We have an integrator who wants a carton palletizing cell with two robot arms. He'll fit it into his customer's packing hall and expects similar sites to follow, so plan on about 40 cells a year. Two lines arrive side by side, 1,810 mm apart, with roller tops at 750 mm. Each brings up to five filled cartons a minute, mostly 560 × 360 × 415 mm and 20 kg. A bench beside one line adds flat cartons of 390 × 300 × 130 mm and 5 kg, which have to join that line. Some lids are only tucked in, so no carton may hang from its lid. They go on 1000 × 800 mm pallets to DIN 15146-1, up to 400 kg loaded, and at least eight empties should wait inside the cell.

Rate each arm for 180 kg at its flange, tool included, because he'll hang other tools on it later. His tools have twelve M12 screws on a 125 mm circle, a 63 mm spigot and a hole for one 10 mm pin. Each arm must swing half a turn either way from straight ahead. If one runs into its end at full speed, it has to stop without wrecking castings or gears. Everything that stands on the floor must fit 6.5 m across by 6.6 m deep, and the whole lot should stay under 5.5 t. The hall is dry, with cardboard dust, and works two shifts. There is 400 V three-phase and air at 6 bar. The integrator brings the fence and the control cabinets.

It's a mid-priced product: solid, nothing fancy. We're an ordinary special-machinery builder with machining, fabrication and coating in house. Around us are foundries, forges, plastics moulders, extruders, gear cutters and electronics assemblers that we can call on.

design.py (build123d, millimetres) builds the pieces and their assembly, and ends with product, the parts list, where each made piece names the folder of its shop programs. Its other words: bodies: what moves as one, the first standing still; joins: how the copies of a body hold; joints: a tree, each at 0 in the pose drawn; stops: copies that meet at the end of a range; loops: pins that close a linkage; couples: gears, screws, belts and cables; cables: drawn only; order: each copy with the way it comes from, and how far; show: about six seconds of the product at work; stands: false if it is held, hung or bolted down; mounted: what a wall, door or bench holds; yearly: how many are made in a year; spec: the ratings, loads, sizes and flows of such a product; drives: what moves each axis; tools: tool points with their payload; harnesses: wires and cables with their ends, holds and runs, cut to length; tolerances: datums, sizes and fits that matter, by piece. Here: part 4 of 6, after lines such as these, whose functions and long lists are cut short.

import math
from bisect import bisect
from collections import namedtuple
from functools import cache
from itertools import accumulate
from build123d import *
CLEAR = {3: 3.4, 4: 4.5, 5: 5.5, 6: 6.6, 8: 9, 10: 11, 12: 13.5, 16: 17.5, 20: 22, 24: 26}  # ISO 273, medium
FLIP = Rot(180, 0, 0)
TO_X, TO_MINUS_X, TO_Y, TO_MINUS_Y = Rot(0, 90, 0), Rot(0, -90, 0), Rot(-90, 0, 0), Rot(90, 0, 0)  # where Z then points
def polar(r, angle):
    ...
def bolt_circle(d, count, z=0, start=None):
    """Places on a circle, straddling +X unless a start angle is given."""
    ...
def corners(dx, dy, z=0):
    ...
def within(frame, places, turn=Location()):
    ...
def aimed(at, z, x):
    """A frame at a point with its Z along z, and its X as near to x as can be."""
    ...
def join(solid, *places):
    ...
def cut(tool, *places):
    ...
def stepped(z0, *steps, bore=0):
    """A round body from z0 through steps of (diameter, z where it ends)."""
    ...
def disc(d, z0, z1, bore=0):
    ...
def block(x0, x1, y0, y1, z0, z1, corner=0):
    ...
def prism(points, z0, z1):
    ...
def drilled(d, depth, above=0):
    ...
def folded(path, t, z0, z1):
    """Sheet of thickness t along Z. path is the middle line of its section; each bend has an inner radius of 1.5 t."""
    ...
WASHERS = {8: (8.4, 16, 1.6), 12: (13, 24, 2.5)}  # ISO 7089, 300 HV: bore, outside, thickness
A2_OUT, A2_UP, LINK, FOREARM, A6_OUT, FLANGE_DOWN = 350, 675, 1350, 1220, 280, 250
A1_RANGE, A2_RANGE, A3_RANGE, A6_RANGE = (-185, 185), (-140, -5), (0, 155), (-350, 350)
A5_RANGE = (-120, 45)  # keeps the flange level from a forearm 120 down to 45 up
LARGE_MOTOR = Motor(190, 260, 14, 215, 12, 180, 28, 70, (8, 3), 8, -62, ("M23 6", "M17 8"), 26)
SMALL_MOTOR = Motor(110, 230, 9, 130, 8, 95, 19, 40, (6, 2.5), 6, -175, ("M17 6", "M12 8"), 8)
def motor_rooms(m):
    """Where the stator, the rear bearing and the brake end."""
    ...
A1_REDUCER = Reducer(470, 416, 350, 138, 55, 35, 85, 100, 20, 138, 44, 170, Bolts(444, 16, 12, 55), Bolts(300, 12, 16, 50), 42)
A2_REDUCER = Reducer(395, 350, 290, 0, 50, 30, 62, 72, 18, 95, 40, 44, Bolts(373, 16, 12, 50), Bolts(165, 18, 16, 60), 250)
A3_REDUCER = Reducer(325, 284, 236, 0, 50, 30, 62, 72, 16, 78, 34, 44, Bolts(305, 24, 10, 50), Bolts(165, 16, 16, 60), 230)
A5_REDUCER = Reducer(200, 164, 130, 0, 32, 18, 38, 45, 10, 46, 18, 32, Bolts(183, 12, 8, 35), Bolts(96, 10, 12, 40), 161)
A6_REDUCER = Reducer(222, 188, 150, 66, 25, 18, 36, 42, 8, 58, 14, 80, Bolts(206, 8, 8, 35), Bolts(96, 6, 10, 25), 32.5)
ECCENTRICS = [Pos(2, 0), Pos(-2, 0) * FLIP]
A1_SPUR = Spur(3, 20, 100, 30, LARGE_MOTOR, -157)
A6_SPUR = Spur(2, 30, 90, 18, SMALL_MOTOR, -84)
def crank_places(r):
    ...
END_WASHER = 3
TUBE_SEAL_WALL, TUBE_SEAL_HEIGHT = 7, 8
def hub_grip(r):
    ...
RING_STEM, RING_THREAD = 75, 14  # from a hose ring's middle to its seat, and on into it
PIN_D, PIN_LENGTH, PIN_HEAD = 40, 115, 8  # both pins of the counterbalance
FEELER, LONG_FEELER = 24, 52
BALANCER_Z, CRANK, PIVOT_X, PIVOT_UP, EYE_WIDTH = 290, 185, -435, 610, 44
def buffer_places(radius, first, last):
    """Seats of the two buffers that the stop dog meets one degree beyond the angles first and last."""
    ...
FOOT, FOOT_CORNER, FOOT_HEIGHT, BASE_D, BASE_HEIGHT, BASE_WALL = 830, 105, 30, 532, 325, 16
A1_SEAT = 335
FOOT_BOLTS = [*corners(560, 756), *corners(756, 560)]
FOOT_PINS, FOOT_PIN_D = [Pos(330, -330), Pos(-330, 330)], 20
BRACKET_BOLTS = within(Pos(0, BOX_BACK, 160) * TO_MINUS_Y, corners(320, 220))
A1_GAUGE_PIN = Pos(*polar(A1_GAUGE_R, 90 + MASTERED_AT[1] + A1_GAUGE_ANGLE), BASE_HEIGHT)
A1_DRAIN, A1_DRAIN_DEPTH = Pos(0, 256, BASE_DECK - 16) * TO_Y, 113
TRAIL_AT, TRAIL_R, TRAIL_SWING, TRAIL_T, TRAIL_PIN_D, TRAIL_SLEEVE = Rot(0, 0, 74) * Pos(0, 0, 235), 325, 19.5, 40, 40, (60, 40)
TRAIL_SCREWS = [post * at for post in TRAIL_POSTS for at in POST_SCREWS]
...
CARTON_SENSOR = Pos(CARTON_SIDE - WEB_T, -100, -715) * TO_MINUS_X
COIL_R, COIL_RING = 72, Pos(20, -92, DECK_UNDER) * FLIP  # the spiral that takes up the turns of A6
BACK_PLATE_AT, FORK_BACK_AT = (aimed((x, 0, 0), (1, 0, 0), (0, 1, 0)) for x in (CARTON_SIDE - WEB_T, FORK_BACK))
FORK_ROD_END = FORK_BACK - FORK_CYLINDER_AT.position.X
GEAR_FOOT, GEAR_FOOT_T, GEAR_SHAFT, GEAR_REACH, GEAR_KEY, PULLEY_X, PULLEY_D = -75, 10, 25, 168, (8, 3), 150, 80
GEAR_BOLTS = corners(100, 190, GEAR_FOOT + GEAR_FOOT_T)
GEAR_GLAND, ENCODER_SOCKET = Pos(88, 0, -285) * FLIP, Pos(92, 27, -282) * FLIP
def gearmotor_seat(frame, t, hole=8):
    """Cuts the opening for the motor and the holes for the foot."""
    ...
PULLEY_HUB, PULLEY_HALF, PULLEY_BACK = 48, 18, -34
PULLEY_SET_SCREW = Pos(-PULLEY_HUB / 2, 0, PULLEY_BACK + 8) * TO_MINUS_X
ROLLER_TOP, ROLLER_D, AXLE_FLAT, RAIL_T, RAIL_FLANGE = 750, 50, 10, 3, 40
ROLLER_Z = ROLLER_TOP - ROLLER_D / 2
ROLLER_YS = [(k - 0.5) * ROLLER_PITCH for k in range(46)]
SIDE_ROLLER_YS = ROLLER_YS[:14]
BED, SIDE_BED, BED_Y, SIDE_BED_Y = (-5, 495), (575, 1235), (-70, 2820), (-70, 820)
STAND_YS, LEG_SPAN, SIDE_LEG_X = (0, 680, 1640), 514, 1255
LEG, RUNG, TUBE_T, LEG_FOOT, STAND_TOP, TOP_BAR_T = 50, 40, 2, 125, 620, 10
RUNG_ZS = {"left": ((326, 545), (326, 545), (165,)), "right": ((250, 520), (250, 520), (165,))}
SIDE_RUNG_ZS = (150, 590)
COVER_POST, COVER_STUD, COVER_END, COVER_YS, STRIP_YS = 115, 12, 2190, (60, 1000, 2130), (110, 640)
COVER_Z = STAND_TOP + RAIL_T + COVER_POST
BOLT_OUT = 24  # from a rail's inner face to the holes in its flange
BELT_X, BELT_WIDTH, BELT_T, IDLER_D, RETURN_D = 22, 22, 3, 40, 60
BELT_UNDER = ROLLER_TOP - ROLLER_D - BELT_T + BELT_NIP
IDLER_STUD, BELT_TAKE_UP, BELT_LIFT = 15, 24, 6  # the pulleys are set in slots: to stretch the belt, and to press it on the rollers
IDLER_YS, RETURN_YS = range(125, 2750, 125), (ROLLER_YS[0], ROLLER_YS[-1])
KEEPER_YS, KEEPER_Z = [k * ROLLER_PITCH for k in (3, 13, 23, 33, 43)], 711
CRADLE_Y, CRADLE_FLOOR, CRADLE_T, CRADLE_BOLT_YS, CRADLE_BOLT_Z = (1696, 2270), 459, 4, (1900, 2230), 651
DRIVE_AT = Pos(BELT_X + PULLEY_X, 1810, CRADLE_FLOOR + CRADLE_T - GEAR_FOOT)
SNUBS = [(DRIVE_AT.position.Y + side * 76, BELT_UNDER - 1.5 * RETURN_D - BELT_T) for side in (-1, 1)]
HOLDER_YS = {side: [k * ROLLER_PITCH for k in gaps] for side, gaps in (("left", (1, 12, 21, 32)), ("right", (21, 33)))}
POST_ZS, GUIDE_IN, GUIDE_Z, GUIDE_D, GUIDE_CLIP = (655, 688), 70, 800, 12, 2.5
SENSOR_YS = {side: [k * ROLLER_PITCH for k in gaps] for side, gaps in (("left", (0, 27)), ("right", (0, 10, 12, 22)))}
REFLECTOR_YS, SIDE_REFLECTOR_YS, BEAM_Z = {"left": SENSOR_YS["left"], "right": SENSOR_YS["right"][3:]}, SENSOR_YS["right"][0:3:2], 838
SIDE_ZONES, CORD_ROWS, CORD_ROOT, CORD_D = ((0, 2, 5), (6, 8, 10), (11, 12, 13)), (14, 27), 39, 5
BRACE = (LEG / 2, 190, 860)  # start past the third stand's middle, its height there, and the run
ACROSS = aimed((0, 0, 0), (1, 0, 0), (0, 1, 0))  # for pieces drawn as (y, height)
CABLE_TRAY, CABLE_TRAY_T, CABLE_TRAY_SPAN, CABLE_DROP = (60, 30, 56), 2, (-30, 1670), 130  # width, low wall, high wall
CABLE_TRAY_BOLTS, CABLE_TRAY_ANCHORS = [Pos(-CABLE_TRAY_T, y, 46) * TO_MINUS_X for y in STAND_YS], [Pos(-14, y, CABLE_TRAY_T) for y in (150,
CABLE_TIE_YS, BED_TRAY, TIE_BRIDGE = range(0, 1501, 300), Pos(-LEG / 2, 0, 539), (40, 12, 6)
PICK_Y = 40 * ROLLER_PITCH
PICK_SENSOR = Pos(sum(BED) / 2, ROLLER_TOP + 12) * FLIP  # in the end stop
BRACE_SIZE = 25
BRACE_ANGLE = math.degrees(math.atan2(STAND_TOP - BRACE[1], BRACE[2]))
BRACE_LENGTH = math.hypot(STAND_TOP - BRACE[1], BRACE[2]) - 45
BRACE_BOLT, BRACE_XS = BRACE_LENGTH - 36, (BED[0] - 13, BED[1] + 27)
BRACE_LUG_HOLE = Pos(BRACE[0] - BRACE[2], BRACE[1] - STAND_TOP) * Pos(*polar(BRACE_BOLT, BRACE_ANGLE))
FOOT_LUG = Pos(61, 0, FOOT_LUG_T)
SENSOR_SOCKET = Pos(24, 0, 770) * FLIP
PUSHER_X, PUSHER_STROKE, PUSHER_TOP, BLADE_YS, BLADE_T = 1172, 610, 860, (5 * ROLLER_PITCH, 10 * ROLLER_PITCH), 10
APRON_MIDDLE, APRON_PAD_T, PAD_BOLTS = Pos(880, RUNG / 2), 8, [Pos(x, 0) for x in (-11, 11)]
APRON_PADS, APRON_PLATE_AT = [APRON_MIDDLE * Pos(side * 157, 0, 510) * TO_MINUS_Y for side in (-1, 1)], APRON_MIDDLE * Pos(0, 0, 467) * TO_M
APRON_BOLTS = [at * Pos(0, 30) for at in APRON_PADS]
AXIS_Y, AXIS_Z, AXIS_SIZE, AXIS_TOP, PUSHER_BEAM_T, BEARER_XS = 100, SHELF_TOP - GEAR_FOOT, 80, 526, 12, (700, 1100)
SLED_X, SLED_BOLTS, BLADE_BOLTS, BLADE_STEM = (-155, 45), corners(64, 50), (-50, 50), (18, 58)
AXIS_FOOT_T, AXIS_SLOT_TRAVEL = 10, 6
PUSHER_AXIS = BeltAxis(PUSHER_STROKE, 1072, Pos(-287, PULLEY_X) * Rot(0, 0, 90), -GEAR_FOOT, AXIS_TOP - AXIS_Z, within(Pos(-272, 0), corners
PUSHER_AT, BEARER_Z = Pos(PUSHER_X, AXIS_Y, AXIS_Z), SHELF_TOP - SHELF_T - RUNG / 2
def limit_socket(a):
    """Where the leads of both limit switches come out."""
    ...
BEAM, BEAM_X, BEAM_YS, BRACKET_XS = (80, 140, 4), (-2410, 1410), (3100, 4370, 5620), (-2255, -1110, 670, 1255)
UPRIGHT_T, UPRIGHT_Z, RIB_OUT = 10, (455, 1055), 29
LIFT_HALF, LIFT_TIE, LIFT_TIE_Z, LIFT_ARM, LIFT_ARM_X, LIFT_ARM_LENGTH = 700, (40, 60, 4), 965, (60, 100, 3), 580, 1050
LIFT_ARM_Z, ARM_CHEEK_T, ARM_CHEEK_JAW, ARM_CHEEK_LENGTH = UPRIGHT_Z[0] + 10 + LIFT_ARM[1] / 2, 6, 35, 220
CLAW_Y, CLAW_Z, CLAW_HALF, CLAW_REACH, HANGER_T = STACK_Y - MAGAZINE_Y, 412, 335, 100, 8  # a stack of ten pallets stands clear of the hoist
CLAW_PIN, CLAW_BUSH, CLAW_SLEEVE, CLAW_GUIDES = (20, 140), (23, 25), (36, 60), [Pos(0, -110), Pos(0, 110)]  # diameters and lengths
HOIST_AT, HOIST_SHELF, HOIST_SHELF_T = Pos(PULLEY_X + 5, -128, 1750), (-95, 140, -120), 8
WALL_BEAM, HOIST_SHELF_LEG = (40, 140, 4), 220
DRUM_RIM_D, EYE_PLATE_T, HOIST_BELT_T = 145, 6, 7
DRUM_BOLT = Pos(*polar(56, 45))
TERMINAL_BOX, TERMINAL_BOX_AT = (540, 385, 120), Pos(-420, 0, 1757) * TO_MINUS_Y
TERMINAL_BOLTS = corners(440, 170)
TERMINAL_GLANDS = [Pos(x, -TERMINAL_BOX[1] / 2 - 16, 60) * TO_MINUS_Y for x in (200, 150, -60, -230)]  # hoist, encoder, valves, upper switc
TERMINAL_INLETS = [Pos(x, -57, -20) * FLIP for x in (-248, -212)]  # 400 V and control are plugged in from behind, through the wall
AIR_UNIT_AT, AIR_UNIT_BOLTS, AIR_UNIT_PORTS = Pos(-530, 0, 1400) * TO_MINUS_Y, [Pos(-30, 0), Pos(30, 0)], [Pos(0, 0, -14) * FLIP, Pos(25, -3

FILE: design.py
def make_arm_cheek():
    """Drawn as (y, height), the beam's back on y = 0."""
    (deep, high, wall), floor, nose = BEAM, UPRIGHT_Z[0], LIFT_ARM[1] / 2 - 12
    low, top, back, knee, tip = floor - ARM_CHEEK_JAW, floor + high + ARM_CHEEK_JAW, (-9, -2), -deep - 30, -deep - ARM_CHEEK_LENGTH  # the lower jaw passes the stop block
    with BuildPart() as cheek:
        join(prism([(back[0], low, 8), (back[1], top, 8), (knee, top, 30), (tip, LIFT_ARM_Z + nose, 15), (tip, LIFT_ARM_Z - nose, 15), (knee, low, 30)], -ARM_CHEEK_T / 2, ARM_CHEEK_T / 2))
        cut(block(-deep, deep, floor - 0.3, floor + high + 0.3, -ARM_CHEEK_T, ARM_CHEEK_T, 2 * wall))
    return cheek.part


def make_claw_hanger():
    """Its cylinder stands on z = 0; +X is up."""
    with BuildPart() as hanger:
        join(block(-32, 125, -150, 150, -HANGER_T, 0, 5))
        Hole(8)
        with Locations(SHORT_CYLINDER_BOLTS):
            Hole(CLEAR[6] / 2)
        with Locations(CLAW_GUIDES):
            Hole(CLAW_SLEEVE[0] / 2 + 0.15)
    return hanger.part


def make_claw_sleeve():
    return disc(CLAW_SLEEVE[0], -HANGER_T, CLAW_SLEEVE[1] - HANGER_T, bore=CLAW_BUSH[0])


def make_claw_bush():
    return disc(CLAW_BUSH[0] + 0.06, -CLAW_BUSH[1], 0, bore=CLAW_PIN[0] + 0.06)


def make_claw_pin():
    with BuildPart() as pin:
        join(disc(CLAW_PIN[0], 0, CLAW_PIN[1]))
        cut(disc(10, 0, 20))
    return pin.part


def make_claw():
    """The ends of rod and pins are z = 0; its blades reach under the pallet's deck, on both sides of the middle block."""
    with BuildPart() as claw:
        join(folded([(22, -3), (-28, -3), (-28, -CLAW_REACH)], 6, -CLAW_HALF, CLAW_HALF), TO_MINUS_Y)
        cut(block(-95, 95, -CLAW_REACH - 20, -55, -50, 0, 10), ACROSS)
        cut(drilled(CLEAR[8], 6))
        cut(drilled(CLEAR[10], 6), *CLAW_GUIDES)
    return claw.part


def make_hoist_shelf():
    (x0, x1, front), wall, top = HOIST_SHELF, -HOIST_AT.position.Y - HOIST_SHELF_T / 2, GEAR_FOOT - HOIST_SHELF_T / 2
    with BuildPart() as shelf:
        join(folded([(wall, GEAR_FOOT + 6 - HOIST_SHELF_LEG), (wall, top), (front, top)], HOIST_SHELF_T, x0, x1), ACROSS)
        gearmotor_seat(Location(), HOIST_SHELF_T)
    return shelf.part


def make_hoist_cheek():
    front, wall = HOIST_SHELF[2], -HOIST_AT.position.Y
    return prism([(front, GEAR_FOOT), (front, GEAR_FOOT - 20, 4), (wall - 20, GEAR_FOOT - HOIST_SHELF_LEG, 4), (wall, GEAR_FOOT - HOIST_SHELF_LEG), (wall, GEAR_FOOT)], 0, HOIST_SHELF_T)


def make_terminal_box():
    wide, high, deep = TERMINAL_BOX
    with BuildPart() as box:
        join(block(4 - wide / 2, wide / 2 - 4, 4 - high / 2, high / 2 - 4, 0, deep - 16, 4))
        join(block(-wide / 2, wide / 2, -high / 2, high / 2, deep - 16, deep, 4))
        join(drilled(24, 22), *TERMINAL_GLANDS, *TERMINAL_INLETS)
        join(disc(12, 0, 3), *corners(wide - 40, high - 40, deep))  # the lid's screws
        join(block(-22, 22, high / 2 - 4, high / 2 + 10, deep - 30, deep, 3))  # its latch
        join(block(-95, 0, -high / 2 - 55, 10 - high / 2, deep - 3, deep, 4))  # its pull tab
        cut(block(6 - wide / 2, wide / 2 - 6, 8 - high / 2, high / 2 - 6, 16, deep - 2))
        cut(disc(8, 0, 14), *TERMINAL_BOLTS)
    return box.part


def make_air_unit():
    """Shut-off valve, filter and regulator, with the filter's bowl below and the regulator's knob above."""
    with BuildPart() as unit:
        join(block(-45, 45, -25, 25, 0, 55, 4))
        join(stepped(-105, (38, 0), (30, 60)), Pos(-20, 0, 28) * TO_Y)
        join(disc(30, 55, 65), Pos(-20, 0))
        join(drilled(14, 15), *AIR_UNIT_PORTS)
        cut(disc(8, 0, 14), *AIR_UNIT_BOLTS)
    return unit.part


# ================================================================ Putting it together
# Each copy is placed once; its body, its joins and its step of the order are noted as it goes in

FLOOR = "floor"
PLACES, BODIES, ORDER = {}, {FLOOR: []}, []
JOINS, JOINTS, DRIVES, COUPLES, LOOPS, STOPS, TOOLS, MOUNTED, CORDS, HARNESSES, OPEN_ENDS, LANE_LEADS = ([] for _ in range(12))
UP, DOWN = (0, 0, 1), (0, 0, -1)


def spot(frame, *xyz):
    return [round(v, 2) for v in (frame * Pos(*xyz)).position]


def way(frame, *xyz):
    return [round(v, 7) for v in (frame * Pos(*(xyz or UP))).position - frame.position]


def place(piece, body, *places):
    known = PLACES.setdefault(piece, [])
    names = [f"{piece}-{len(known) + k}" for k in range(1, len(places) + 1)]
    known += places
    BODIES.setdefault(body, []).extend(names)
    return names


def latest(piece, back=0):
    return f"{piece}-{len(PLACES[piece]) - back}"


def step(names, frame, come=UP, travel=60):
    ORDER.append({"put": names, "from": way(frame, *come), "travel": travel})


def fit(piece, body, *places, come=UP, travel=60, to=(), by="weld"):
    """Places copies, each coming in along its own direction "come", and joins them to the copies named."""
    names, batches = place(piece, body, *places), {}
    for name, at in zip(names, places):
        batches.setdefault(tuple(way(at, *come)), []).append(name)
        JOINS.extend([name, other, by] for other in to)
    ORDER.extend({"put": batch, "from": list(direction), "travel": travel} for direction, batch in batches.items())
    return names


def screws(m, length, body, places, clear=2):
    return fit(f"Screw M{m}x{length}", body, *places, travel=length + clear)


def washers(m, body, places):
    """Gives the places of their screws."""
    fit(f"Washer M{m}", body, *places, travel=20)
    return [at * Pos(0, 0, WASHERS[m][2]) for at in places]


def nuts(m, body, places, grip):
    """Lock nuts on the far side of what is grip thick."""
    fit(f"Lock nut M{m}", body, *(at * Pos(0, 0, -grip) * FLIP for at in places), travel=m + 7)


def bolts(m, length, body, places, grip):
    screws(m, length, body, places)
    nuts(m, body, places, grip)


def group(since, name, frame=Location(), come=UP, travel=300, **more):
    """The steps from "since" on are built aside, and go in as one."""
    ORDER[since:] = [{"group": name, "steps": ORDER[since:]}, {"put": ["@" + name], "from": way(frame, *come), "travel": travel, **more}]


def joint(name, kind, on, moves, frame, limits=None, now=0, **more):
    span = {"range": [round(end - now, 2) for end in limits]} if limits else {}
    JOINTS.append({"name": name, "type": kind, "on": on, "moves": moves, "at": list(frame.position), "axis": way(frame), **span, **more})


def drive(name, by, rated, peak, speed, brake=True):
    DRIVES.append({"joint": name, "by": by, "rated": rated, "peak": peak, "speed": speed, "brake": brake})


def stroke_ends(name, stroke, between, now=0):
    STOPS.extend({"joint": name, "at": at - now, "between": between} for at in (0, stroke))


def plug(on, by, frame, **more):
    return {"on": on, "by": by, "at": spot(frame), "out": way(frame), "row": way(frame, 0, 1, 0), **more}


def hold(by, frame):
    return {**({"by": by} if by else {}), "at": spot(frame), "along": way(frame)}


def ring_hold(by, seat):
    return hold(by, seat * Pos(0, 0, RING_STEM) * TO_X)


# ---------------------------------------------------------------- Arms

ARM_AT = {"right": (1600, 1635), "left": (-2885, 1635)}
CONVEYOR_X = {"right": 0, "left": -1810}
ARRIVING = (190, 755)  # the carton on the left conveyor
# The open gripper, 452 from back plate to tines, comes down astride the 425 between the guides, wherever the carton runs in them.
# It then moves across until the back plate has squared the carton, and the fork closes
PICK = (310, PICK_Y, ROLLER_TOP - 2 - TINE_TOP)  # the flange at the end of that sweep, on its conveyor


def reaching(side, x, y, z):
    """A1, A2 and A3 that bring an arm's flange to a point. A1 counts from +Y."""
    dx, dy = x - ARM_AT[side][0], y - ARM_AT[side][1]
    out, up = math.hypot(dx, dy) - A2_OUT - A6_OUT, z + FLANGE_DOWN - PEDESTAL_HEIGHT - A2_UP
    a3 = math.acos((out**2 + up**2 - LINK**2 - FOREARM**2) / (2 * LINK * FOREARM))
    a2 = -math.atan2(up, out) - math.atan2(FOREARM * math.sin(a3), LINK + FOREARM * math.cos(a3))
    return math.degrees(math.atan2(dy, dx)) - 90, math.degrees(a2), math.degrees(a3)


POSES = {"right": reaching("right", *PICK), "left": (-15.5, -87, 102)}


def fit_pedestal(side, frame):
    start, top = len(ORDER), frame * Pos(0, 0, PEDESTAL_HEIGHT)
    floor = fit("Pedestal floor", FLOOR, frame)
    walls = [fit("Pedestal wall", FLOOR, frame * Rot(0, 0, angle), to=floor)[0] for angle in range(0, 360, 90)]
    for angle in (0, 180):
        fit("Pedestal rim", FLOOR, frame * Rot(0, 0, angle), travel=300, to=floor)
    plate = fit("Pedestal top", FLOOR, top, to=walls)
    group(start, f"{side} pedestal")
    MOUNTED.extend(floor + fit("Pedestal anchor", FLOOR, *within(frame, ANCHORS)))
    for piece, at in zip(("Foot pin", "Foot diamond pin"), FOOT_PINS):
        fit(piece, FLOOR, top * aimed(at.position, UP, at.position) * Pos(0, 0, -PEDESTAL_TOP_T), to=plate, by="press")


def fit_reducer(axis, r, case, case_at, carrier, carrier_at, gear, gear_at):
    """A reducer goes in whole, and its case is bolted. Gives the two copies that its ratio lies between."""
    name = f"{axis} reducer"
    ring = place(f"{name} case", case, case_at) + place(f"{name} seal", case, case_at)
    ring += place(f"{name} main bearing", case, *within(case_at, [Location(), FLIP], Pos(0, 0, r.disc + 2)))
    cranks = place(f"{name} crankshaft", carrier, *within(carrier_at, crank_places(r)))
    inner = place(f"{name} carrier", carrier, carrier_at) + place(f"{name} disc", carrier, *within(carrier_at, ECCENTRICS))
    sun = place(f"{name} input gear", gear, gear_at)
    step(ring + inner + cranks + sun, case_at, travel=250)
    screws(r.case_bolts.m, r.case_bolts.length, case, within(case_at, bolt_circle(*r.case_bolts[:2], r.flange)))
    return sun + cranks[:1]


def bolt_carrier(r, body, carrier_at, on_aluminium=False):
    """Washers keep the heads from sinking into an aluminium link."""
    b = r.hub_bolts
    seats = within(carrier_at, bolt_circle(b.circle, b.count, r.face + hub_grip(r)))
    screws(b.m, b.length, body, washers(b.m, body, seats) if on_aluminium else seats)


def fit_motor(axis, m, body, at, rotor_at, pinion_name=None):
    """Gives the motor's housing, its rotor and its pinion."""
    name, rotor_body, start = "Large motor" if m is LARGE_MOTOR else "Small motor", f"{axis} rotor", len(ORDER)
    parts = [place(f"{name} {part}", body, at)[0] for part in ("housing", "stator", "brake", "resolver", "cap")]
    parts += place(f"{name} bearing", body, at * Pos(0, 0, -4), at * Pos(0, 0, motor_rooms(m)[0] - 4))
    turning = place(f"{name} rotor", rotor_body, rotor_at)
    step(parts + turning, at, DOWN, 400)
    if pinion_name:
        turning += fit(pinion_name, rotor_body, rotor_at, travel=m.reach + 10)
        fit(f"{name} end washer", rotor_body, rotor_at * Pos(0, 0, m.reach + 1))
        screws(m.end_screw, 20, rotor_body, [rotor_at * Pos(0, 0, m.reach + 1 + END_WASHER)])
        group(start, f"{axis} motor", at, DOWN, 400)
    screws(m.screw, 5 * m.screw // 2, body, within(at, bolt_circle(m.circle, 4, -m.flange), FLIP))
    joint(rotor_body, "hinge", body, rotor_body, at)
    return parts[:1] + turning


def meshing(spur, wheel_at, motor_at):
    """Centre gear and rotor, turned so that a tooth lies in a gap."""
    toward = motor_at.position - wheel_at.position
    return aimed(wheel_at.position, way(wheel_at), toward), aimed(motor_at.position, way(motor_at), toward) * Rot(0, 0, 180 / spur.pinion)


def fit_counterbalance(side, column, link, pivot, crank):
    barrel, rod, start = f"{side} balancer barrel", f"{side} balancer rod", len(ORDER)
    frame = aimed(pivot.position, crank.position - pivot.position, UP)
    drawn = frame * Pos(0, 0, (crank.position - pivot.position).length - BALANCER_SHUT)
    head = fit("Balancer head", barrel, frame)
    fit("Balancer barrel", barrel, frame, come=DOWN, to=head)
    inside = len(ORDER)
    fit("Piston O-ring", rod, drawn * Pos(0, 0, sum(O_RING_GROOVE) / 2), come=DOWN, to=fit("Piston rod", rod, drawn), by="press")
    fit("Piston seal", rod, drawn, come=DOWN, to=fit("Piston", rod, drawn, come=DOWN), by="press")
    ORDER.append({"put": place("Wear ring", rod, drawn), "in_place": "wound"})
    group(inside, f"{side} piston", frame, DOWN, 500)
    inside, gland = len(ORDER), fit("Rod gland", barrel, frame)
    fit("Gland O-ring", barrel, frame * Pos(0, 0, sum(GLAND_O_RING[1:]) / 2), come=DOWN, to=gland, by="press")
    fit("Rod seal", barrel, frame, to=gland, by="press")
    group(inside, f"{side} rod gland", frame, travel=250)
    inside = len(ORDER)
    fit("Rod wiper", barrel, frame, to=fit("Gland cover", barrel, frame), by="press")
    group(inside, f"{side} gland cover", frame, travel=250)
    screws(8, 30, barrel, within(frame, GLAND_BOLTS))
    fit("Balancer cap", barrel, frame, come=DOWN)
    fit("Breather", barrel, frame * BREATHER)
    fit("Thin nut M24", barrel, frame * Pos(0, 0, EYE_REACH), come=DOWN)
    for body, eye_at in ((barrel, frame * aimed((0, 0, 0), (0, 1, 0), UP)), (rod, drawn * aimed((0, 0, BALANCER_SHUT), (0, 1, 0), DOWN))):
        eye = fit("Balancer eye", body, eye_at, come=(-1, 0, 0))
        fit("Eye bearing", body, eye_at, to=eye, by="press")
    fit("Accumulator", barrel, *within(frame, ACCUMULATOR_PORTS))
    fit("Filling valve", barrel, frame * GALLERY_MOUTHS[0])
    fit("Pressure gauge", barrel, frame * GALLERY_MOUTHS[1])
    group(start, f"{side} counterbalance", frame, (0.4, 0, -1), turn={"at": spot(crank), "axis": way(crank), "angle": -20})
    for body, pin_at in ((column, pivot * Pos(0, 0, EYE_WIDTH / 2 + 1)), (link, crank * Pos(0, 0, CRANK_FACE - BALANCER_Z))):
        fit("Balancer pin", body, pin_at, travel=PIN_LENGTH + 50)
        screws(10, 140, body, [pin_at * Pos(0, 0, PIN_HEAD)])
    joint(f"{side} balancer swing", "hinge", column, barrel, pivot)
    joint(f"{side} balancer stroke", "slide", barrel, rod, frame)
    LOOPS.append({"between": [rod, link], "at": list(crank.position), "axis": way(crank)})


def fit_junction_box(side, base):
    """Gives the copies that the harness ends on or is held by."""
    start, bracket = len(ORDER), fit("Box bracket", FLOOR, base)
    found = {"earth": fit("Earth stud", FLOOR, base * EARTH_AT, to=bracket)}
    fit("Clinch nut", FLOOR, *within(base, CLINCH_SEATS, Pos(0, 0, -2 * BOX_T) * FLIP), travel=10, to=bracket, by="press")
    fit("Box roof", FLOOR, base, to=bracket)
    fit("Box floor", FLOOR, base, come=DOWN, to=bracket)
    found["gland"] = fit("Gland", FLOOR, base * BOX_GLAND, to=bracket, by="press")
    group(start, f"{side} box bracket", base, (0, -1, 0), 200)
    screws(8, 16, FLOOR, within(base, BRACKET_BOLTS, Pos(0, 0, BOX_T)))
    fit("Board standoff", FLOOR, *within(base * BOARD_AT, BOARD_HOLES))
    found["board"] = fit("Resolver board", FLOOR, base * BOARD_AT * Pos(0, 0, BOARD_STANDOFF))
    found["last"] = screws(3, 8, FLOOR, within(base * BOARD_AT * Pos(0, 0, BOARD_STANDOFF + BOARD_SIZE[2]), BOARD_HOLES))
    plate, start = base * CONNECTOR_PLATE, len(ORDER)
    fit("Box gasket", FLOOR, plate, come=DOWN, travel=250, to=fit("Connector plate", FLOOR, plate), by="glue")
    found["power"] = [fit(piece, FLOOR, plate * at)[0] for piece, at in zip(("Power socket", "Wrist socket"), POWER_SOCKETS)]
    found["data"] = fit("Data socket", FLOOR, plate * ROUND_SOCKETS[1])
    found["air"] = fit("Air inlet", FLOOR, plate * ROUND_SOCKETS[0])
    bolts(4, 14, FLOOR, within(plate, SOCKET_BOLTS, Pos(0, 0, 5)), 5 + BOX_T)
    group(start, f"{side} connector plate", base, (0, -1, 0), 200)
    screws(6, 12, FLOOR, within(base, BOX_SCREWS))
    return found


def fit_trailing_stop(side, frame):
    """The pin lies loose but captive in its slot until the column's dog takes it along, in the last degrees of A1's range."""
    body, start = f"{side} trailing stop", len(ORDER)
    fit("Stop lug", FLOOR, *within(frame, DAMPER_SEATS), to=fit("Stop plate", FLOOR, frame))  # fillet welds all round, throat 7
    group(start, f"{side} stop plate")
    screws(20, 70, FLOOR, within(frame, TRAIL_SCREWS, Pos(0, 0, TRAIL_T)))
    dampers = fit("Crash damper", FLOOR, *within(frame, DAMPER_SEATS, DAMPER_AT), travel=DAMPER_STUD[1] + 2)
    start, at = len(ORDER), frame * Pos(TRAIL_R, 0)
    pin = fit("Stop pin", body, at)
    fit("Stop sleeve", body, at, to=pin, by="press")
    group(start, body, travel=TRAIL_T + 2)
    fit("Stop keeper", body, at * Pos(0, 0, -TRAIL_PLAY) * FLIP, travel=20)
    screws(20, 50, body, [at * Pos(0, 0, -TRAIL_PLAY - TRAIL_KEEPER[1]) * FLIP])
    joint(body, "hinge", FLOOR, body, frame, (-TRAIL_SWING, TRAIL_SWING))
    STOPS.extend({"joint": body, "at": end, "between": [*pin, damper]} for end, damper in zip((-TRAIL_SWING, TRAIL_SWING), dampers))

def fit_arm(side):
    a1, a2, a3 = POSES[side]
    column, link, forearm, wrist, hand = (f"{side} {name}" for name in ("column", "link arm", "forearm", "wrist", "gripper"))
    axes = {k: f"{side} A{k}" for k in (1, 2, 3, 5, 6)}
    base_at = Pos(*ARM_AT[side], PEDESTAL_HEIGHT)
    column_at = base_at * Rot(0, 0, 90 + a1)
    shoulder = column_at * A2_FRAME
    link_at = shoulder * Rot(0, 0, -a2)
    elbow = link_at * Pos(LINK, 0)
    forearm_at = elbow * Rot(0, 0, -a3)
    tip = forearm_at * Pos(FOREARM, 0)
    barrel = tip * Rot(0, 0, a2 + a3)
    wrist_at = barrel * TO_Y
    hand_at = wrist_at * Pos(A6_OUT, 0, -FLANGE_DOWN) * Rot(0, 0, -90 - a1)
    a6_carrier = hand_at * Pos(0, 0, FLANGE_DOWN + A6_SEAT) * FLIP
    seat, a5_seat = Pos(0, 0, CASE_SEAT), Pos(0, 0, A5_SEAT)
    motor_at = {1: column_at * A1_MOTOR, 2: shoulder * Pos(0, 0, MOTOR_FACE) * Rot(0, 0, 180), 3: forearm_at * Pos(0, 0, MOTOR_FACE),
                5: barrel * Pos(0, 0, A5_MOTOR_FACE), 6: wrist_at * A6_MOTOR}
    a1_gear, a1_rotor = meshing(A1_SPUR, column_at * A1_FRAME, motor_at[1])
    a6_gear, a6_rotor = meshing(A6_SPUR, wrist_at * A6_FRAME, motor_at[6])
    fit_pedestal(side, Pos(*ARM_AT[side]))

    whole, gears = len(ORDER), {}
    column_casting = fit("Column", column, column_at)
    gears[1] = fit_reducer("A1", A1_REDUCER, column, column_at * A1_FRAME, FLOOR, base_at * A1_FRAME, f"{axes[1]} centre gear", a1_gear)
    fit("A1 tube seal", column, column_at * Pos(0, 0, COLUMN_DECK - TUBE_SEAL_HEIGHT), travel=300, to=column_casting, by="press")
    start = len(ORDER)
    fit("Base", FLOOR, base_at)
    fit("Gauge button", FLOOR, base_at * A1_GAUGE_PIN)
    fit("Oil plug", FLOOR, base_at * A1_DRAIN)
    fit_trailing_stop(side, base_at * TRAIL_AT)
    group(start, f"{side} base", come=DOWN, travel=150)
    bolt_carrier(A1_REDUCER, FLOOR, base_at * A1_FRAME)

    gears[2] = fit_reducer("A2", A2_REDUCER, column, shoulder * seat, link, link_at * seat, f"{axes[2]} rotor", shoulder * seat)
    start = len(ORDER)
    fit("Core plug", link, link_at * LINK_VENT, to=fit("Link arm", link, link_at), by="press")
    fit("Middle gauge pin", link, link_at * A2_GAUGE_PIN)
    fit("Gauge button", link, link_at * A3_GAUGE_PIN)
    group(start, f"{side} link arm with pins", link_at, travel=200)
    bolt_carrier(A2_REDUCER, link, link_at * seat)

    start = len(ORDER)
    fit("Forearm", forearm, forearm_at)
    fit("Short gauge pin", forearm, forearm_at * A5_GAUGE_PIN)
    gears[3] = fit_reducer("A3", A3_REDUCER, forearm, forearm_at * seat, link, elbow * seat, f"{axes[3]} rotor", forearm_at * seat)
    group(start, f"{side} forearm with reducer", forearm_at, DOWN, 200)
    bolt_carrier(A3_REDUCER, link, elbow * seat)

    start = len(ORDER)
    casting = fit("Wrist housing", wrist, wrist_at)
    gears[5] = fit_reducer("A5", A5_REDUCER, wrist, barrel * a5_seat, forearm, tip * a5_seat, f"{axes[5]} rotor", barrel * a5_seat)
    gears[6] = fit_reducer("A6", A6_REDUCER, wrist, wrist_at * A6_FRAME, hand, a6_carrier, f"{axes[6]} centre gear", a6_gear)
    fit("A6 tube seal", wrist, wrist_at * Pos(A6_OUT, 0, WRIST_DECK - TUBE_SEAL_HEIGHT), to=casting, by="press")
    flange = fit("Tool flange", hand, a6_carrier * Pos(0, 0, A6_REDUCER.face))
    bolt_carrier(A6_REDUCER, hand, a6_carrier)
    fit("Tool pin", hand, hand_at * TOOL_PIN * Pos(0, 0, TOOL_PIN_SEATED) * FLIP, to=flange, by="press")
    fit("Long gauge pin", hand, a6_carrier * Pos(0, 0, A6_REDUCER.face) * A6_GAUGE_PIN, travel=15)
    group(start, f"{side} wrist with reducers", tip, DOWN, 300)
    bolt_carrier(A5_REDUCER, forearm, tip * a5_seat, on_aluminium=True)

    motors = {1: fit_motor(axes[1], LARGE_MOTOR, column, motor_at[1], a1_rotor, "A1 pinion"),
              2: fit_motor(axes[2], LARGE_MOTOR, column, motor_at[2], shoulder * Pos(0, 0, MOTOR_FACE)),
              3: fit_motor(axes[3], LARGE_MOTOR, forearm, motor_at[3], motor_at[3]),
              5: fit_motor(axes[5], SMALL_MOTOR, wrist, motor_at[5], motor_at[5]),
              6: fit_motor(axes[6], SMALL_MOTOR, wrist, motor_at[6], a6_rotor, "A6 pinion")}
    fit_counterbalance(side, column, link, column_at * PIVOT * Pos(0, 0, BALANCER_Z), link_at * Pos(0, CRANK, BALANCER_Z))

    fit("Buffer", column, *within(shoulder, buffer_places(*A2_STOPS)), travel=20)
    fit("Buffer", forearm, *within(forearm_at, buffer_places(*A3_STOPS)), travel=20)
    fit("Oil plug", column, *(column_at * at for at, _ in COLUMN_PLUGS[1:]), travel=20)
    fit("Oil plug", column, column_at * A1_FILLER, travel=500)
    fit("Oil plug", forearm, *within(forearm_at, FOREARM_PLUGS))
    fit("Oil plug", wrist, *(wrist_at * at for at, _ in WRIST_PLUGS), travel=20)
    for body, at in ((column, column_at * A1_GAUGE), (column, column_at * A2_GAUGE), (forearm, forearm_at * A3_GAUGE), (wrist, wrist_at * A5_GAUGE)):
        fit("Gauge cartridge", body, at, travel=FEELER + 20)
    fit("Long gauge cartridge", wrist, wrist_at * A6_GAUGE, travel=LONG_FEELER + 35)
    elbow_cover_at, start = elbow * Pos(0, 0, LINK_HUBS[1][2]), len(ORDER)
    fit("Elbow cover", link, elbow_cover_at)
    hose_elbow = fit("Hose elbow", link, elbow_cover_at * HEAD_COVER_GLAND * Pos(0, 0, COVER_T))
    fit("Ring nut", link, elbow_cover_at * HEAD_COVER_GLAND * FLIP)
    group(start, f"{side} elbow cover", elbow_cover_at, travel=60)
    screws(6, 12, link, within(elbow_cover_at, bolt_circle(*HUB_COVER_BOLTS, COVER_T)))
    for name, body, at, bolts in (("Shoulder cover", link, link_at * Pos(0, 0, LINK_HUBS[0][2]), HUB_COVER_BOLTS), ("Wrist cover", forearm, tip * Pos(0, 0, TIP_COVER_Z), TIP_COVER_BOLTS)):
        fit(name, body, at)
        screws(6, 12, body, within(at, bolt_circle(*bolts, COVER_T)))

    holds = {}
    fit("Ring spacer", column, column_at * COLUMN_RINGS[2])
    rings = [(f"column {k}", "Hose ring", column, column_at * at * Pos(0, 0, RING_SPACER * (k == 2))) for k, at in enumerate(COLUMN_RINGS)]
    rings += [(f"forearm {k}", "Thin hose ring" if k else "Hose ring", forearm, forearm_at * at) for k, at in enumerate(FOREARM_RINGS)]
    rings += [("wrist", "Thin hose ring", wrist, wrist_at * WRIST_RING), ("A1", "Cable ring", column, column_at * COLUMN_CLIP)]
    for name, piece, body, at in rings:
        holds[name] = ring_hold(fit(piece, body, at, travel=20)[0], at)
    for k, x in enumerate(CLAMP_XS):
        at = link_at * Pos(x, CLAMP_Y, CLAMP_PAD)
        holds[f"link {k}"] = hold(fit("Hose clamp", link, at)[0], at * Pos(0, 0, HOSE_CLAMP_HEIGHT) * TO_X)
        screws(8, 70, link, [at * Pos(0, y, HOSE_CLAMP_HEIGHT + 4) for y in (-CLAMP_BOLTS / 2, CLAMP_BOLTS / 2)])
    holds["elbow"] = hold(hose_elbow[0], elbow_cover_at * HEAD_COVER_GLAND * Pos(0, 0, COVER_T) * ELBOW_MOUTH)
    holds["forearm in"] = hold(fit("Hose fitting", forearm, forearm_at * FOREARM_GLAND)[0], forearm_at * FOREARM_GLAND * FITTING_MOUTH)
    screws(5, 16, forearm, within(forearm_at * FOREARM_GLAND, FITTING_BOLTS, Pos(0, 0, FITTING_FLANGE[1])))

    valves, holds["gripper"] = fit_gripper(side, hand, hand_at)
    box = fit_junction_box(side, base_at)
    group(whole, f"{side} arm", travel=600)
    for at in FOOT_BOLTS:
        ORDER.append({"put": place("Bolt M24x55", FLOOR, base_at * at * Pos(0, 0, FOOT_HEIGHT)), "path": [[0, 0, 60], [0, math.copysign(300, at.position.Y), 0]]})
    wire_arm(side, holds, box, valves, motors, motor_at, (base_at, column_at, shoulder, link_at, elbow, forearm_at, tip, wrist_at, hand_at))

    joint(axes[1], "hinge", FLOOR, column, base_at * Pos(0, 0, A1_SEAT), A1_RANGE, a1)
    joint(axes[2], "hinge", column, link, shoulder * seat * FLIP, A2_RANGE, a2)
    joint(axes[3], "hinge", link, forearm, elbow * seat * FLIP, A3_RANGE, a3)
    joint(axes[5], "hinge", forearm, wrist, tip * a5_seat * FLIP, A5_RANGE, -a2 - a3)
    joint(axes[6], "hinge", wrist, hand, a6_carrier * FLIP, A6_RANGE, -a1)
    for k, reducer, spur, rated, peak, speed in ((1, A1_REDUCER, A1_SPUR, 4400, 11000, 105), (2, A2_REDUCER, None, 5500, 15000, 107), (3, A3_REDUCER, None, 4900, 12000, 114),
                                                 (5, A5_REDUCER, None, 1090, 2500, 173), (6, A6_REDUCER, A6_SPUR, 490, 1200, 242)):
        rotor, centre = f"{axes[k]} rotor", f"{axes[k]} centre gear"
        drive(axes[k], motors[k][:2], rated, peak, speed)
        COUPLES.append({"follows": centre if spur else rotor, "drive": axes[k], "ratio": reducer.ratio, "between": gears[k], "unit": True})
        if spur:
            joint(centre, "hinge", column if k == 1 else wrist, centre, a1_gear if k == 1 else a6_gear)
            COUPLES.append({"follows": rotor, "drive": centre, "ratio": -spur.wheel / spur.pinion, "between": [motors[k][2], gears[k][0]]})
    TOOLS.append({"on": flange[0], "at": spot(hand_at), "payload_kg": 180})


# ---------------------------------------------------------------- Grippers


def fit_guide(rail_body, rail_at, carriage_body, carriages):
    """A profile rail goes on with its carriages, which are slid clear of its holes for the screws."""
    names = place("Guide carriage", carriage_body, *carriages)
    step(place("Guide rail", rail_body, rail_at) + names, rail_at)
    screws(4, 16, rail_body, within(rail_at, RAIL_HOLES, Pos(0, 0, 9)), clear=GUIDE_HEIGHT)
    ORDER[-1]["aside"] = {name: spot(Pos(-at.position) * rail_at, x, 0, 0) for name, at, x in zip(names, carriages, BETWEEN_HOLES)}


def fit_short_cylinder(body, moving, at, plate):
    pair = place("Short cylinder", body, at) + place("Short cylinder rod", moving, at)
    step(pair, at, travel=SHORT_ROD_OUT + 5)
    screws(6, plate + 12, body, within(at, SHORT_CYLINDER_BOLTS, Pos(0, 0, -plate) * FLIP))
    return pair


def fit_side_plates(piece, body, frame, half, holes):
    """Gives each plate with its place and its outer face."""
    plates = []
    for y, come, face in ((-half, UP, Pos(0, 0, CHEEK_T)), (half + CHEEK_T, DOWN, FLIP)):
        at = frame * Pos(0, y) * TO_MINUS_Y
        plates.append((fit(piece, body, at, come=come), at, face))
        screws(5, 20, body, within(at, holes, face))
    return plates


def fit_hold_down(hand, press, frame):
    at, (t, _) = frame * PRESS_CYLINDER_AT, PRESS_ARM
    lifter = place("Press cylinder", hand, at) + place("Press slider", press, at)
    step(lifter, at)
    screws(6, 20, hand, within(at, PRESS_CYLINDER_BOLTS))
    fit("Press yoke", press, at * Pos(0, 0, SLIDER_TOP))
    screws(6, 20, press, within(at, SLIDER_BOLTS, Pos(0, 0, SLIDER_TOP + t)))
    fit("Press arm", press, *(frame * Pos(0, y) * TO_MINUS_Y for y in PRESS_ARM_YS), come=(1, 0, 0), travel=80)
    screws(6, 25, press, within(at, YOKE_BOLTS, Pos(0, 0, SLIDER_TOP + t)))
    fit("Press tray", press, frame, come=DOWN, travel=200)
    plate, under = fit("Press plate", press, frame * Pos(0, 0, TRAY_FLOOR), come=DOWN), frame * Pos(0, 0, TRAY_FLOOR - PRESS_PLATE_T)
    screws(6, 25, press, within(under, PRESS_SPOTS, FLIP))
    fit("Press pad", press, under, come=DOWN, to=plate, by="glue")
    joint(press, "slide", hand, press, at * Pos(0, 0, 38) * TO_X, (0, PRESS_STROKE))
    drive(press, lifter, 200, 200, 500, brake=False)  # at 2.5 bar
    stroke_ends(press, PRESS_STROKE, lifter)
    return lifter[0]


def fit_gripper(side, hand, frame):
    """It is built on the bench and goes on whole. Gives the valve terminal, and the hold under the hollow wrist."""
    fork, whole = f"{side} fork", len(ORDER)
    adapter = fit("Gripper adapter", hand, frame)
    for piece, at in zip(("Tool pin", "Tool diamond pin"), DECK_PINS):
        fit(piece, hand, frame * at * Pos(0, 0, TOOL_PIN_SEATED - ADAPTER_T) * FLIP, to=adapter, by="press")
    fit("Gripper deck", hand, frame * Pos(0, 0, DECK_UNDER), come=DOWN)
    fit("Back plate", hand, frame * BACK_PLATE_AT)
    (cheek, *_), _ = fit_side_plates("Gripper cheek", hand, frame, CHEEK_HALF, CHEEK_SCREWS)
    sensor = fit("Proximity sensor", hand, frame * CARTON_SENSOR)
    ring = fit("Coil ring", hand, frame * COIL_RING, travel=20)
    valves = fit("Gripper valves", hand, frame * VALVES_AT, come=(-1, 0, 0), travel=150)
    screws(8, 25, hand, within(frame * VALVES_AT, VALVE_BOLTS, Pos(0, 0, DECK_T)))
    start, cylinder_at, fork_at = len(ORDER), frame * FORK_CYLINDER_AT, frame * Pos(FORK_OPEN[side] - FORK_OPEN["right"], 0)
    pusher, feet = place("Fork cylinder", hand, cylinder_at) + place("Fork cylinder rod", fork, fork_at * FORK_CYLINDER_AT), within(cylinder_at, CYLINDER_FEET)
    step(pusher, frame)
    fit("Cylinder foot", hand, *feet)
    screws(6, 16, hand, [foot * at * Pos(0, 0, 4) for foot in feet for at in FOOT_SCREWS])
    group(start, f"{side} fork cylinder", frame, (1, 0, 0), 700)
    screws(6, 16, hand, [foot * at for foot in feet for at in FOOT_SOLE_SCREWS])
    lifter = fit_hold_down(hand, f"{side} hold-down", frame)

    start = len(ORDER)
    fit("Fork back", fork, fork_at * FORK_BACK_AT)
    fit("Fork cap", fork, fork_at * Pos(0, 0, FORK_TOP))
    fit("Cap lip", fork, fork_at * CAP_LIP_AT)
    screws(5, 16, fork, within(fork_at * CAP_LIP_AT, CAP_LIP_SCREWS, Pos(0, 0, CAP_LIP_T)))
    bar = fit("Tine bar", fork, fork_at * Pos(0, 0, TINE_TOP), come=DOWN)
    screws(6, 25, fork, within(fork_at, BAR_TIES, Pos(0, 0, DECK_T)))
    fit("Tine", fork, *(fork_at * Pos(0, y, TINE_TOP) for y in TINE_YS), come=DOWN)
    screws(6, 30, fork, [fork_at * Pos(x, y, TINE_TOP + TINE_BAR[1]) for x in TINE_SCREWS for y in TINE_YS])
    for leg, at, face in fit_side_plates("Fork leg", fork, fork_at, FORK_HALF, LEG_SCREWS):
        screws(8, 25, fork, [at * TINE_BAR_END * face])
        fit("Dowel", fork, *within(at, BAR_DOWELS, face * Pos(0, 0, -DOWEL[1])), travel=25, to=leg + bar, by="press")
    carriages = []
    for y, turn in ((-FORK_HALF, TO_Y), (FORK_HALF, TO_MINUS_Y)):
        carriages += [frame * Pos(x, y, RAIL_Z) * turn for x in CARRIAGE_XS]
        fit_guide(fork, fork_at * Pos(RAIL_X, y, RAIL_Z) * turn, hand, carriages[-2:])
    group(start, f"{side} fork with rails", frame, (1, 0, 0), 330)
    fit("Carriage shim", hand, *(at * Pos(0, 0, GUIDE_HEIGHT) for at in carriages), come=(0, 1, 0), travel=40)
    screws(4, 14, hand, [at * bolt * Pos(0, 0, GUIDE_HEIGHT + SHIM_T + CHEEK_T) for at in carriages for bolt in CARRIAGE_BOLTS])
    screws(8, 25, fork, [fork_at * FORK_CYLINDER_AT * Pos(FORK_ROD_END + DECK_T, 0) * TO_X])
    group(whole, f"{side} fork gripper", frame, DOWN, 100)
    screws(12, 50, hand, within(frame, bolt_circle(*TOOL_BOLTS, DECK_UNDER), FLIP))

    joint(fork, "slide", hand, fork, cylinder_at * TO_MINUS_X, (0, FORK_STROKE), FORK_STROKE - FORK_OPEN[side])
    drive(fork, pusher, 410, 410, 500, brake=False)
    stroke_ends(fork, FORK_STROKE, pusher, FORK_STROKE - FORK_OPEN[side])
    wire_gripper(side, frame, valves[0], pusher[0], lifter, sensor[0], cheek[0])
    return valves[0], ring_hold(ring[0], frame * COIL_RING)


# ---------------------------------------------------------------- Conveyors


def fit_gearmotor(name, frame, wheel, piece="Gearmotor", limits=None, rating=(33, 60, 570)):
    """Gives the case and the wheel."""
    shaft_at, start = frame * TO_MINUS_X, len(ORDER)
    wheel_at = shaft_at * Pos(0, 0, PULLEY_X)
    unit = place(piece, FLOOR, frame) + place(f"{piece} shaft", name, shaft_at)
    step(unit, frame)
    driver = fit(wheel, name, wheel_at, travel=70)
    if wheel == "Hoist drum":
        face = wheel_at * Pos(0, 0, PULLEY_HALF + EYE_PLATE_T)
        fit("Thick washer", name, face)
        screws(12, 30, name, [face * Pos(0, 0, THICK_WASHER[1])])
        fit_belt_eye(name, wheel_at * DRUM_BOLT)
    else:
        fit("Set screw", name, wheel_at * PULLEY_SET_SCREW, travel=20)
    group(start, f"{name} unit", frame, travel=360)
    joint(name, "hinge", FLOOR, name, Pos(shaft_at.position) * TO_X, limits)
    drive(name, unit, *rating)
    return unit[0], driver[0]


def fit_wheel(name, piece, at, axle, axle_at, rails=()):
    """A roller or an idler, which turns about +X on its own axle. Gives its joint, its turning copy and its axle."""
    pair = place(piece, name, at) + place(axle, FLOOR, axle_at)
    ORDER.append({"put": pair, "path": [[0, 0, 100]] if rails else [[IDLER_STUD + 5, 0, 0], [0, 0, 200]]})
    JOINS.extend([pair[1], rail, "rests"] for rail in rails)
    joint(name, "hinge", FLOOR, name, Pos(at.position) * TO_X)
    return name, *pair


def fit_rollers(name, piece, rail_at, ys, z, rails):
    places = [rail_at * Pos(0, y, z) * TO_X for y in ys]
    return [fit_wheel(f"{name} roller {k}", piece, at, f"{piece} axle", at, rails) for k, at in enumerate(places, 1)]


def thread_on(piece, *places):
    names = place(piece, FLOOR, *places)
    ORDER.append({"put": names, "in_place": "threaded"})
    return names


def belted(follower, driver, belt, **more):
    COUPLES.append({"follows": follower[0], "drive": driver[0], "between": [follower[1], driver[1]], "belt": belt, **more})


def fit_belt_axis(name, piece, a, at, now=0):
    """Gives the ends of its supply, encoder and limit switch cables."""
    axis = place(piece, FLOOR, at) + place(f"{piece} sled", name, at * Pos(-now, 0))
    motor = place(f"{piece} motor", FLOOR, at * a.drive) + place(f"{piece} shaft", FLOOR, at * a.drive * TO_MINUS_X)  # it turns inside the unit
    step(axis + motor, at, travel=360)
    foot = Pos(0, 0, AXIS_FOOT_T - a.height)
    screws(8, 16, FLOOR, within(at, a.bolts, foot))
    screws(8, 20, FLOOR, washers(8, FLOOR, within(at, a.slots, foot)))
    joint(name, "slide", FLOOR, name, at * Pos(-now, 0, a.sled) * TO_MINUS_X, (0, a.stroke), now)
    stroke_ends(name, a.stroke, axis, now)
    drive(name, axis, 700, 1200, 400)
    return plug(motor[0], "lead", at * a.drive * GEAR_GLAND), plug(motor[0], "M12 4", at * a.drive * ENCODER_SOCKET), plug(axis[0], "M12 4", at * limit_socket(a))


def fit_belt_eye(body, at):
    half = PULLEY_HALF + EYE_PLATE_T
    fit("Belt sleeve", body, at, come=(1, 0, 0))
    bolts(12, 65, body, [at * Pos(0, 0, half)], 2 * half)


def fit_leg(frame, bar):
    return fit("Leg", FLOOR, frame * Pos(0, 0, LEG_FOOT), come=DOWN, to=bar)

def weld_stand(side, frame, k):
    """The first two on the right carry the side bed too. Gives the legs, and what the pusher's bearers are welded to."""
    at, wide, bearing = frame * Pos(0, STAND_YS[k]), side == "right" and k < 2, []
    bar = fit("Top bar", FLOOR, at * Pos(0, 0, STAND_TOP))
    legs = {x: fit_leg(at * Pos(x, 0), bar)[0] for x in (0, LEG_SPAN)}
    rungs = fit("Rung", FLOOR, *(at * Pos(LEG / 2, 0, z) * TO_X for z in RUNG_ZS[side][k]), come=(0, 1, 0), to=list(legs.values()))
    if wide:
        legs[SIDE_LEG_X] = fit_leg(at * Pos(SIDE_LEG_X, 0), fit("Side top bar", FLOOR, at * Pos(0, 0, STAND_TOP), to=bar))[0]
        levels = (*SIDE_RUNG_ZS, BEARER_Z)[:2 + k]
        rungs = fit("Side rung", FLOOR, *(at * Pos(LEG_SPAN + LEG / 2, 0, z) * TO_X for z in levels), come=(0, 1, 0), to=[legs[LEG_SPAN], legs[SIDE_LEG_X]])
        fit("Gusset", FLOOR, at * Pos(SIDE_LEG_X - LEG / 2, 0, SIDE_RUNG_ZS[0] + RUNG / 2) * Rot(0, 0, 180) * TO_MINUS_Y, to=[legs[SIDE_LEG_X], rungs[0]])
        bearing = rungs[2:]
    if wide and k == 0:
        apron = fit("Pusher apron", FLOOR, at, come=(0, 1, 0), to=rungs[1:])
        fit("Apron rib", FLOOR, *(at * APRON_MIDDLE * Pos(x, 0) for x in (-90, 90)), come=(0, -1, 0), to=apron)
        bearing = apron + fit("Pusher shelf", FLOOR, at, come=(0, 1, 0), to=apron)
    if k == 2:
        for (x, leg), turn, brace_x in zip(legs.items(), (0, 180), BRACE_XS):
            fit("Gusset", FLOOR, at * Pos(x, 0, RUNG_ZS[side][k][0] + RUNG / 2) * Rot(0, 0, turn) * Pos(LEG / 2, 0) * TO_MINUS_Y, to=[leg, rungs[0]])
            fit_tube("Brace", FLOOR, at * aimed((brace_x, *BRACE[:2]), (0, *polar(1, BRACE_ANGLE)), UP), "Brace plug", BRACE_LENGTH, False, to=[leg])
    return legs, bearing


def fit_stands(side, frame, *numbers):
    """Stands that are welded and coated as one, on their feet. Gives each stand's legs."""
    start = len(ORDER)
    stands = [weld_stand(side, frame, k) for k in numbers]
    if bearing := [name for _, names in stands for name in names]:
        fit("Shelf bearer", FLOOR, *(frame * Pos(x, RUNG / 2 + RAIL_T, BEARER_Z) * TO_Y for x in BEARER_XS), come=(0, 1, 0), to=bearing)
    plug_tubes()
    feet = []
    for k, (legs, _) in zip(numbers, stands):
        for x, leg in legs.items():
            fit("Leg insert", FLOOR, frame * Pos(x, STAND_YS[k], LEG_FOOT), come=DOWN, to=[leg], by="press")
            feet.append(frame * Pos(x, STAND_YS[k]) * Rot(0, 0, 0 if x else 180))
    MOUNTED.extend(fit("Levelling foot", FLOOR, *feet, come=DOWN))
    group(start, f"{side} stand {numbers[0] + 1}")
    MOUNTED.extend(fit("Foot anchor", FLOOR, *(foot * FOOT_LUG for foot in feet)))
    return [legs for legs, _ in stands]


def fit_cover_posts(rail_at, ys, foot, t, out=BOLT_OUT, piece="Cover post"):
    """Gives the places of the cover's screws."""
    places = [rail_at * Pos(-out, y, foot + t) for y in ys]
    fit(piece, FLOOR, *places)
    nuts(6, FLOOR, places, t)
    return [at * Pos(0, 0, COVER_POST + RAIL_T) for at in places]


def fit_post(piece, at):
    names = fit(piece, FLOOR, at, come=(1, 0, 0), travel=100)
    bolts(6, 16, FLOOR, [at * Pos(6, 0, z) * TO_X for z in POST_ZS], 6 + RAIL_T)
    return names


def fit_idlers(side, piece, rail_at, spots, wall=0):
    studs = [rail_at * Pos(wall, y, z) * TO_X for y, z in spots]
    idlers = [fit_wheel(f"{side} {piece.lower()} {k}", piece, at * Pos(0, 0, BELT_X - BED[0] - wall), f"{piece} stud", at) for k, at in enumerate(studs, 1)]
    nuts(8, FLOOR, studs, wall or RAIL_T)
    return idlers


def rail_frames(frame, bed, span):
    return [frame * Pos(bed[0], 0), frame * Pos(bed[1], sum(span)) * Rot(0, 0, 180)]


def fit_conveyor(side):
    name, frame, whole = f"{side} conveyor", Pos(CONVEYOR_X[side], 0), len(ORDER)
    stands = [legs for numbers in ([(0, 1), (2,)] if side == "right" else [(0,), (1,), (2,)]) for legs in fit_stands(side, frame, *numbers)]
    tray = fit("Cable tray", FLOOR, frame * BED_TRAY, come=(-1, 0, 0))
    bolts(6, 60, FLOOR, within(frame * BED_TRAY, CABLE_TRAY_BOLTS), LEG + CABLE_TRAY_T)
    if side == "right":
        fit_side_bed(stands)
    start, (left, right), stop_at = len(ORDER), rail_frames(frame, BED, BED_Y), frame * Pos(0, BED_Y[1] + 6) * TO_MINUS_Y
    rails = fit("Drive rail", FLOOR, left) + fit("Conveyor rail", FLOOR, right)
    stop = fit("End stop", FLOOR, stop_at, come=DOWN, to=rails)
    tabs = [frame * Pos(x - BRACE_SIZE / 2 - 4, STAND_YS[2] + BRACE[2], STAND_TOP) * ACROSS for x in BRACE_XS]
    for at, rail in zip(tabs, rails):
        fit("Brace lug", FLOOR, at, come=(0, -1, 0), to=[rail])
    group(start, f"{side} bed")
    screws(8, 12, FLOOR, [frame * Pos(x, y, STAND_TOP + RAIL_T) for x in (BED[0] - BOLT_OUT, BED[1] + BOLT_OUT) for y in STAND_YS])
    bolts(8, 40, FLOOR, [at * BRACE_LUG_HOLE * FLIP for at in tabs], BRACE_SIZE + 4)
    fit("Drive cradle", FLOOR, frame, travel=300)
    bolts(8, 20, FLOOR, [frame * Pos(x, y, CRADLE_BOLT_Z) * turn for x, turn in ((BED[0] - RAIL_T, TO_MINUS_X), (BED[1] + RAIL_T, TO_X)) for y in CRADLE_BOLT_YS],
          RAIL_T + CRADLE_T)
    motor, pulley = fit_gearmotor(name, frame * DRIVE_AT, "Drive pulley")
    bolts(8, 25, FLOOR, within(frame * DRIVE_AT, GEAR_BOLTS), GEAR_FOOT_T + CRADLE_T)
    outside = fit_idlers(side, "Snub pulley", left, SNUBS, CRADLE_T)
    inside = fit_idlers(side, "Pressure pulley", left, [(y, BELT_UNDER - IDLER_D / 2) for y in IDLER_YS])
    inside += fit_idlers(side, "Return pulley", left, [(y, BELT_UNDER - RETURN_D / 2) for y in RETURN_YS])
    belt = thread_on("Drive belt", frame * Pos(BELT_X, 0) * ACROSS)[0]
    for y in REFLECTOR_YS[side]:
        fit_post("Reflector", frame * Pos(BED[1] + RAIL_T, y))
    outside += fit_rollers(side, "Carton roller", left, ROLLER_YS, ROLLER_Z, rails)
    fit("Axle keeper", FLOOR, left * Pos(-2 * RAIL_T, 0) * ACROSS, come=DOWN)
    bolts(6, 14, FLOOR, [left * Pos(0, y, KEEPER_Z) * TO_X for y in KEEPER_YS], 2 * RAIL_T)
    for wheel in inside + outside:
        belted(wheel, (name, pulley), belt, crossed=wheel in outside)
    holders = []
    for y in HOLDER_YS[side]:
        holders += fit_post("Guide holder", frame * Pos(BED[1] + RAIL_T, y))
        ORDER[-1] = {"put": ORDER[-1]["put"], "path": [[-40, 0, 0], [0, 400, 0]]}  # the nuts come in under the rollers
    fit("Long guide rod" if side == "left" else "Short guide rod", FLOOR, frame * Pos(BED[1] + RAIL_T - GUIDE_IN, 0, GUIDE_Z) * TO_Y, come=DOWN, travel=2200, to=holders, by="clamp")
    sensor = plug(fit("Proximity sensor", FLOOR, stop_at * PICK_SENSOR)[0], "lead", stop_at * PICK_SENSOR * SENSOR_LEAD)
    tops = fit_cover_posts(left, COVER_YS, STAND_TOP, RAIL_T)
    start, cover = len(ORDER), fit("Rail cover", FLOOR, left)
    fit("Cover end", FLOOR, left * Pos(0, BED_Y[0]) * TO_MINUS_Y, to=cover)
    fit("Guide strip", FLOOR, left, come=(1, 0, 0), to=cover, by="clamp")
    places = [left * Pos(-85 - RAIL_T / 2, y) * Rot(0, 0, 180) for y in SENSOR_YS[side]]
    barriers = [plug(fit_post("Light barrier", at)[0], "M12 4", at * SENSOR_SOCKET) for at in places]
    group(start, f"{side} rail cover", travel=150)
    screws(6, 12, FLOOR, tops)
    wire_conveyor(side, frame, barriers, sensor, motor, stop[0], rails[0], tray[0], stands[-1][0], latest("Rung"))
    if side == "right":
        cover_side_bed()
    group(whole, name)


def fit_side_bed(stands):
    left, right = rail_frames(Location(), SIDE_BED, SIDE_BED_Y)
    fit("Apron pad", FLOOR, *APRON_PADS)
    bolts(8, 25, FLOOR, [pad * at * Pos(0, 0, APRON_PAD_T) for pad in APRON_PADS for at in PAD_BOLTS], APRON_PAD_T + RAIL_T)
    bolts(8, 16, FLOOR, APRON_BOLTS, RAIL_T)
    fit("Apron plate", FLOOR, APRON_PLATE_AT)
    bolts(12, 30, FLOOR, [APRON_PLATE_AT * Pos(0, 0, APRON_PAD_T)], APRON_PAD_T + RAIL_T)
    pusher = fit_belt_axis("pusher", "Belt axis", PUSHER_AXIS, PUSHER_AT)
    screws(8, 16, FLOOR, within(PUSHER_AT * PUSHER_AXIS.drive, GEAR_BOLTS))
    start, beam = len(ORDER), fit("Pusher beam", "pusher", Pos(PUSHER_X, 0, AXIS_TOP))
    fit("Pusher blade", "pusher", *(Pos(PUSHER_X, y) for y in BLADE_YS), to=beam)
    group(start, "pusher beam with blades", travel=200)
    screws(8, 20, "pusher", within(Pos(PUSHER_X, AXIS_Y, AXIS_TOP + PUSHER_BEAM_T), SLED_BOLTS))
    start, rails = len(ORDER), fit("Side rail", FLOOR, left, right)
    fit("Side stop", FLOOR, Pos(0, SIDE_BED_Y[1] + 6) * TO_MINUS_Y, come=DOWN, to=rails)
    group(start, "side bed")
    screws(8, 12, FLOOR, [Pos(x, y, STAND_TOP + RAIL_T) for x in (SIDE_BED[0] - BOLT_OUT, SIDE_BED[1] + BOLT_OUT) for y in STAND_YS[:2]])
    for y in SIDE_REFLECTOR_YS:
        fit_post("Reflector", Pos(SIDE_BED[1] + RAIL_T, y))
    motors, places = [motor for _, motor, _ in SIDE_ZONES], [Pos(SIDE_BED[1], y, ROLLER_Z) * TO_MINUS_X for y in SIDE_ROLLER_YS]
    pieces = ["Motor roller" if k in motors else "Side roller" for k in range(len(places))]
    rollers = [fit_wheel(f"side roller {k}", piece, at, f"{piece} axle", at, rails) for k, (piece, at) in enumerate(zip(pieces, places), 1)]
    for first, motor, last in SIDE_ZONES:
        drive(rollers[motor][0], [rollers[motor][2], rollers[motor][1]], 1.8, 4.4, 920, brake=False)
        belts = thread_on("Round belt", *(Pos(SIDE_BED[1] - CORD_ROWS[k % 2], SIDE_ROLLER_YS[k]) * ACROSS for k in range(first, last)))
        for k, belt in enumerate(belts, first):
            belted(*rollers[k:k + 2][::1 if k < motor else -1], belt)
    wire_side_bed([(rollers[k][2], SIDE_ROLLER_YS[k]) for k in motors], pusher, rails[1], stands[1][SIDE_LEG_X], latest("Side rung", 2), latest("Shelf bearer", 1))


def cover_side_bed():
    for piece, at in zip(("Gap strip", "Edge strip"), rail_frames(Location(), SIDE_BED, SIDE_BED_Y)):
        tops = fit_cover_posts(at, STRIP_YS, STAND_TOP, RAIL_T)
        fit(piece, FLOOR, at * Pos(0, 0, COVER_Z), travel=150)
        screws(6, 12, FLOOR, tops)
    fit("Pusher plate", "pusher", Pos(PUSHER_X, 0), travel=120)
    screws(5, 10, "pusher", [Pos(PUSHER_X + x, y, PUSHER_TOP) for x in BLADE_BOLTS for y in BLADE_YS])


def fit_tube(piece, body, at, stopper, length, both=True, **how):
    """A hollow section that gets a plug in its far end, or in both, once its frame is welded and coated."""
    tube = fit(piece, body, at, **how)
    OPEN_ENDS.append((stopper, body, [at * Pos(0, 0, length), at * FLIP][:1 + both], tuple(tube)))
    return tube


def plug_tubes():
    while OPEN_ENDS:
        stopper, body, mouths, tube = OPEN_ENDS.pop(0)
        fit(stopper, body, *mouths, travel=20, to=tube, by="press")
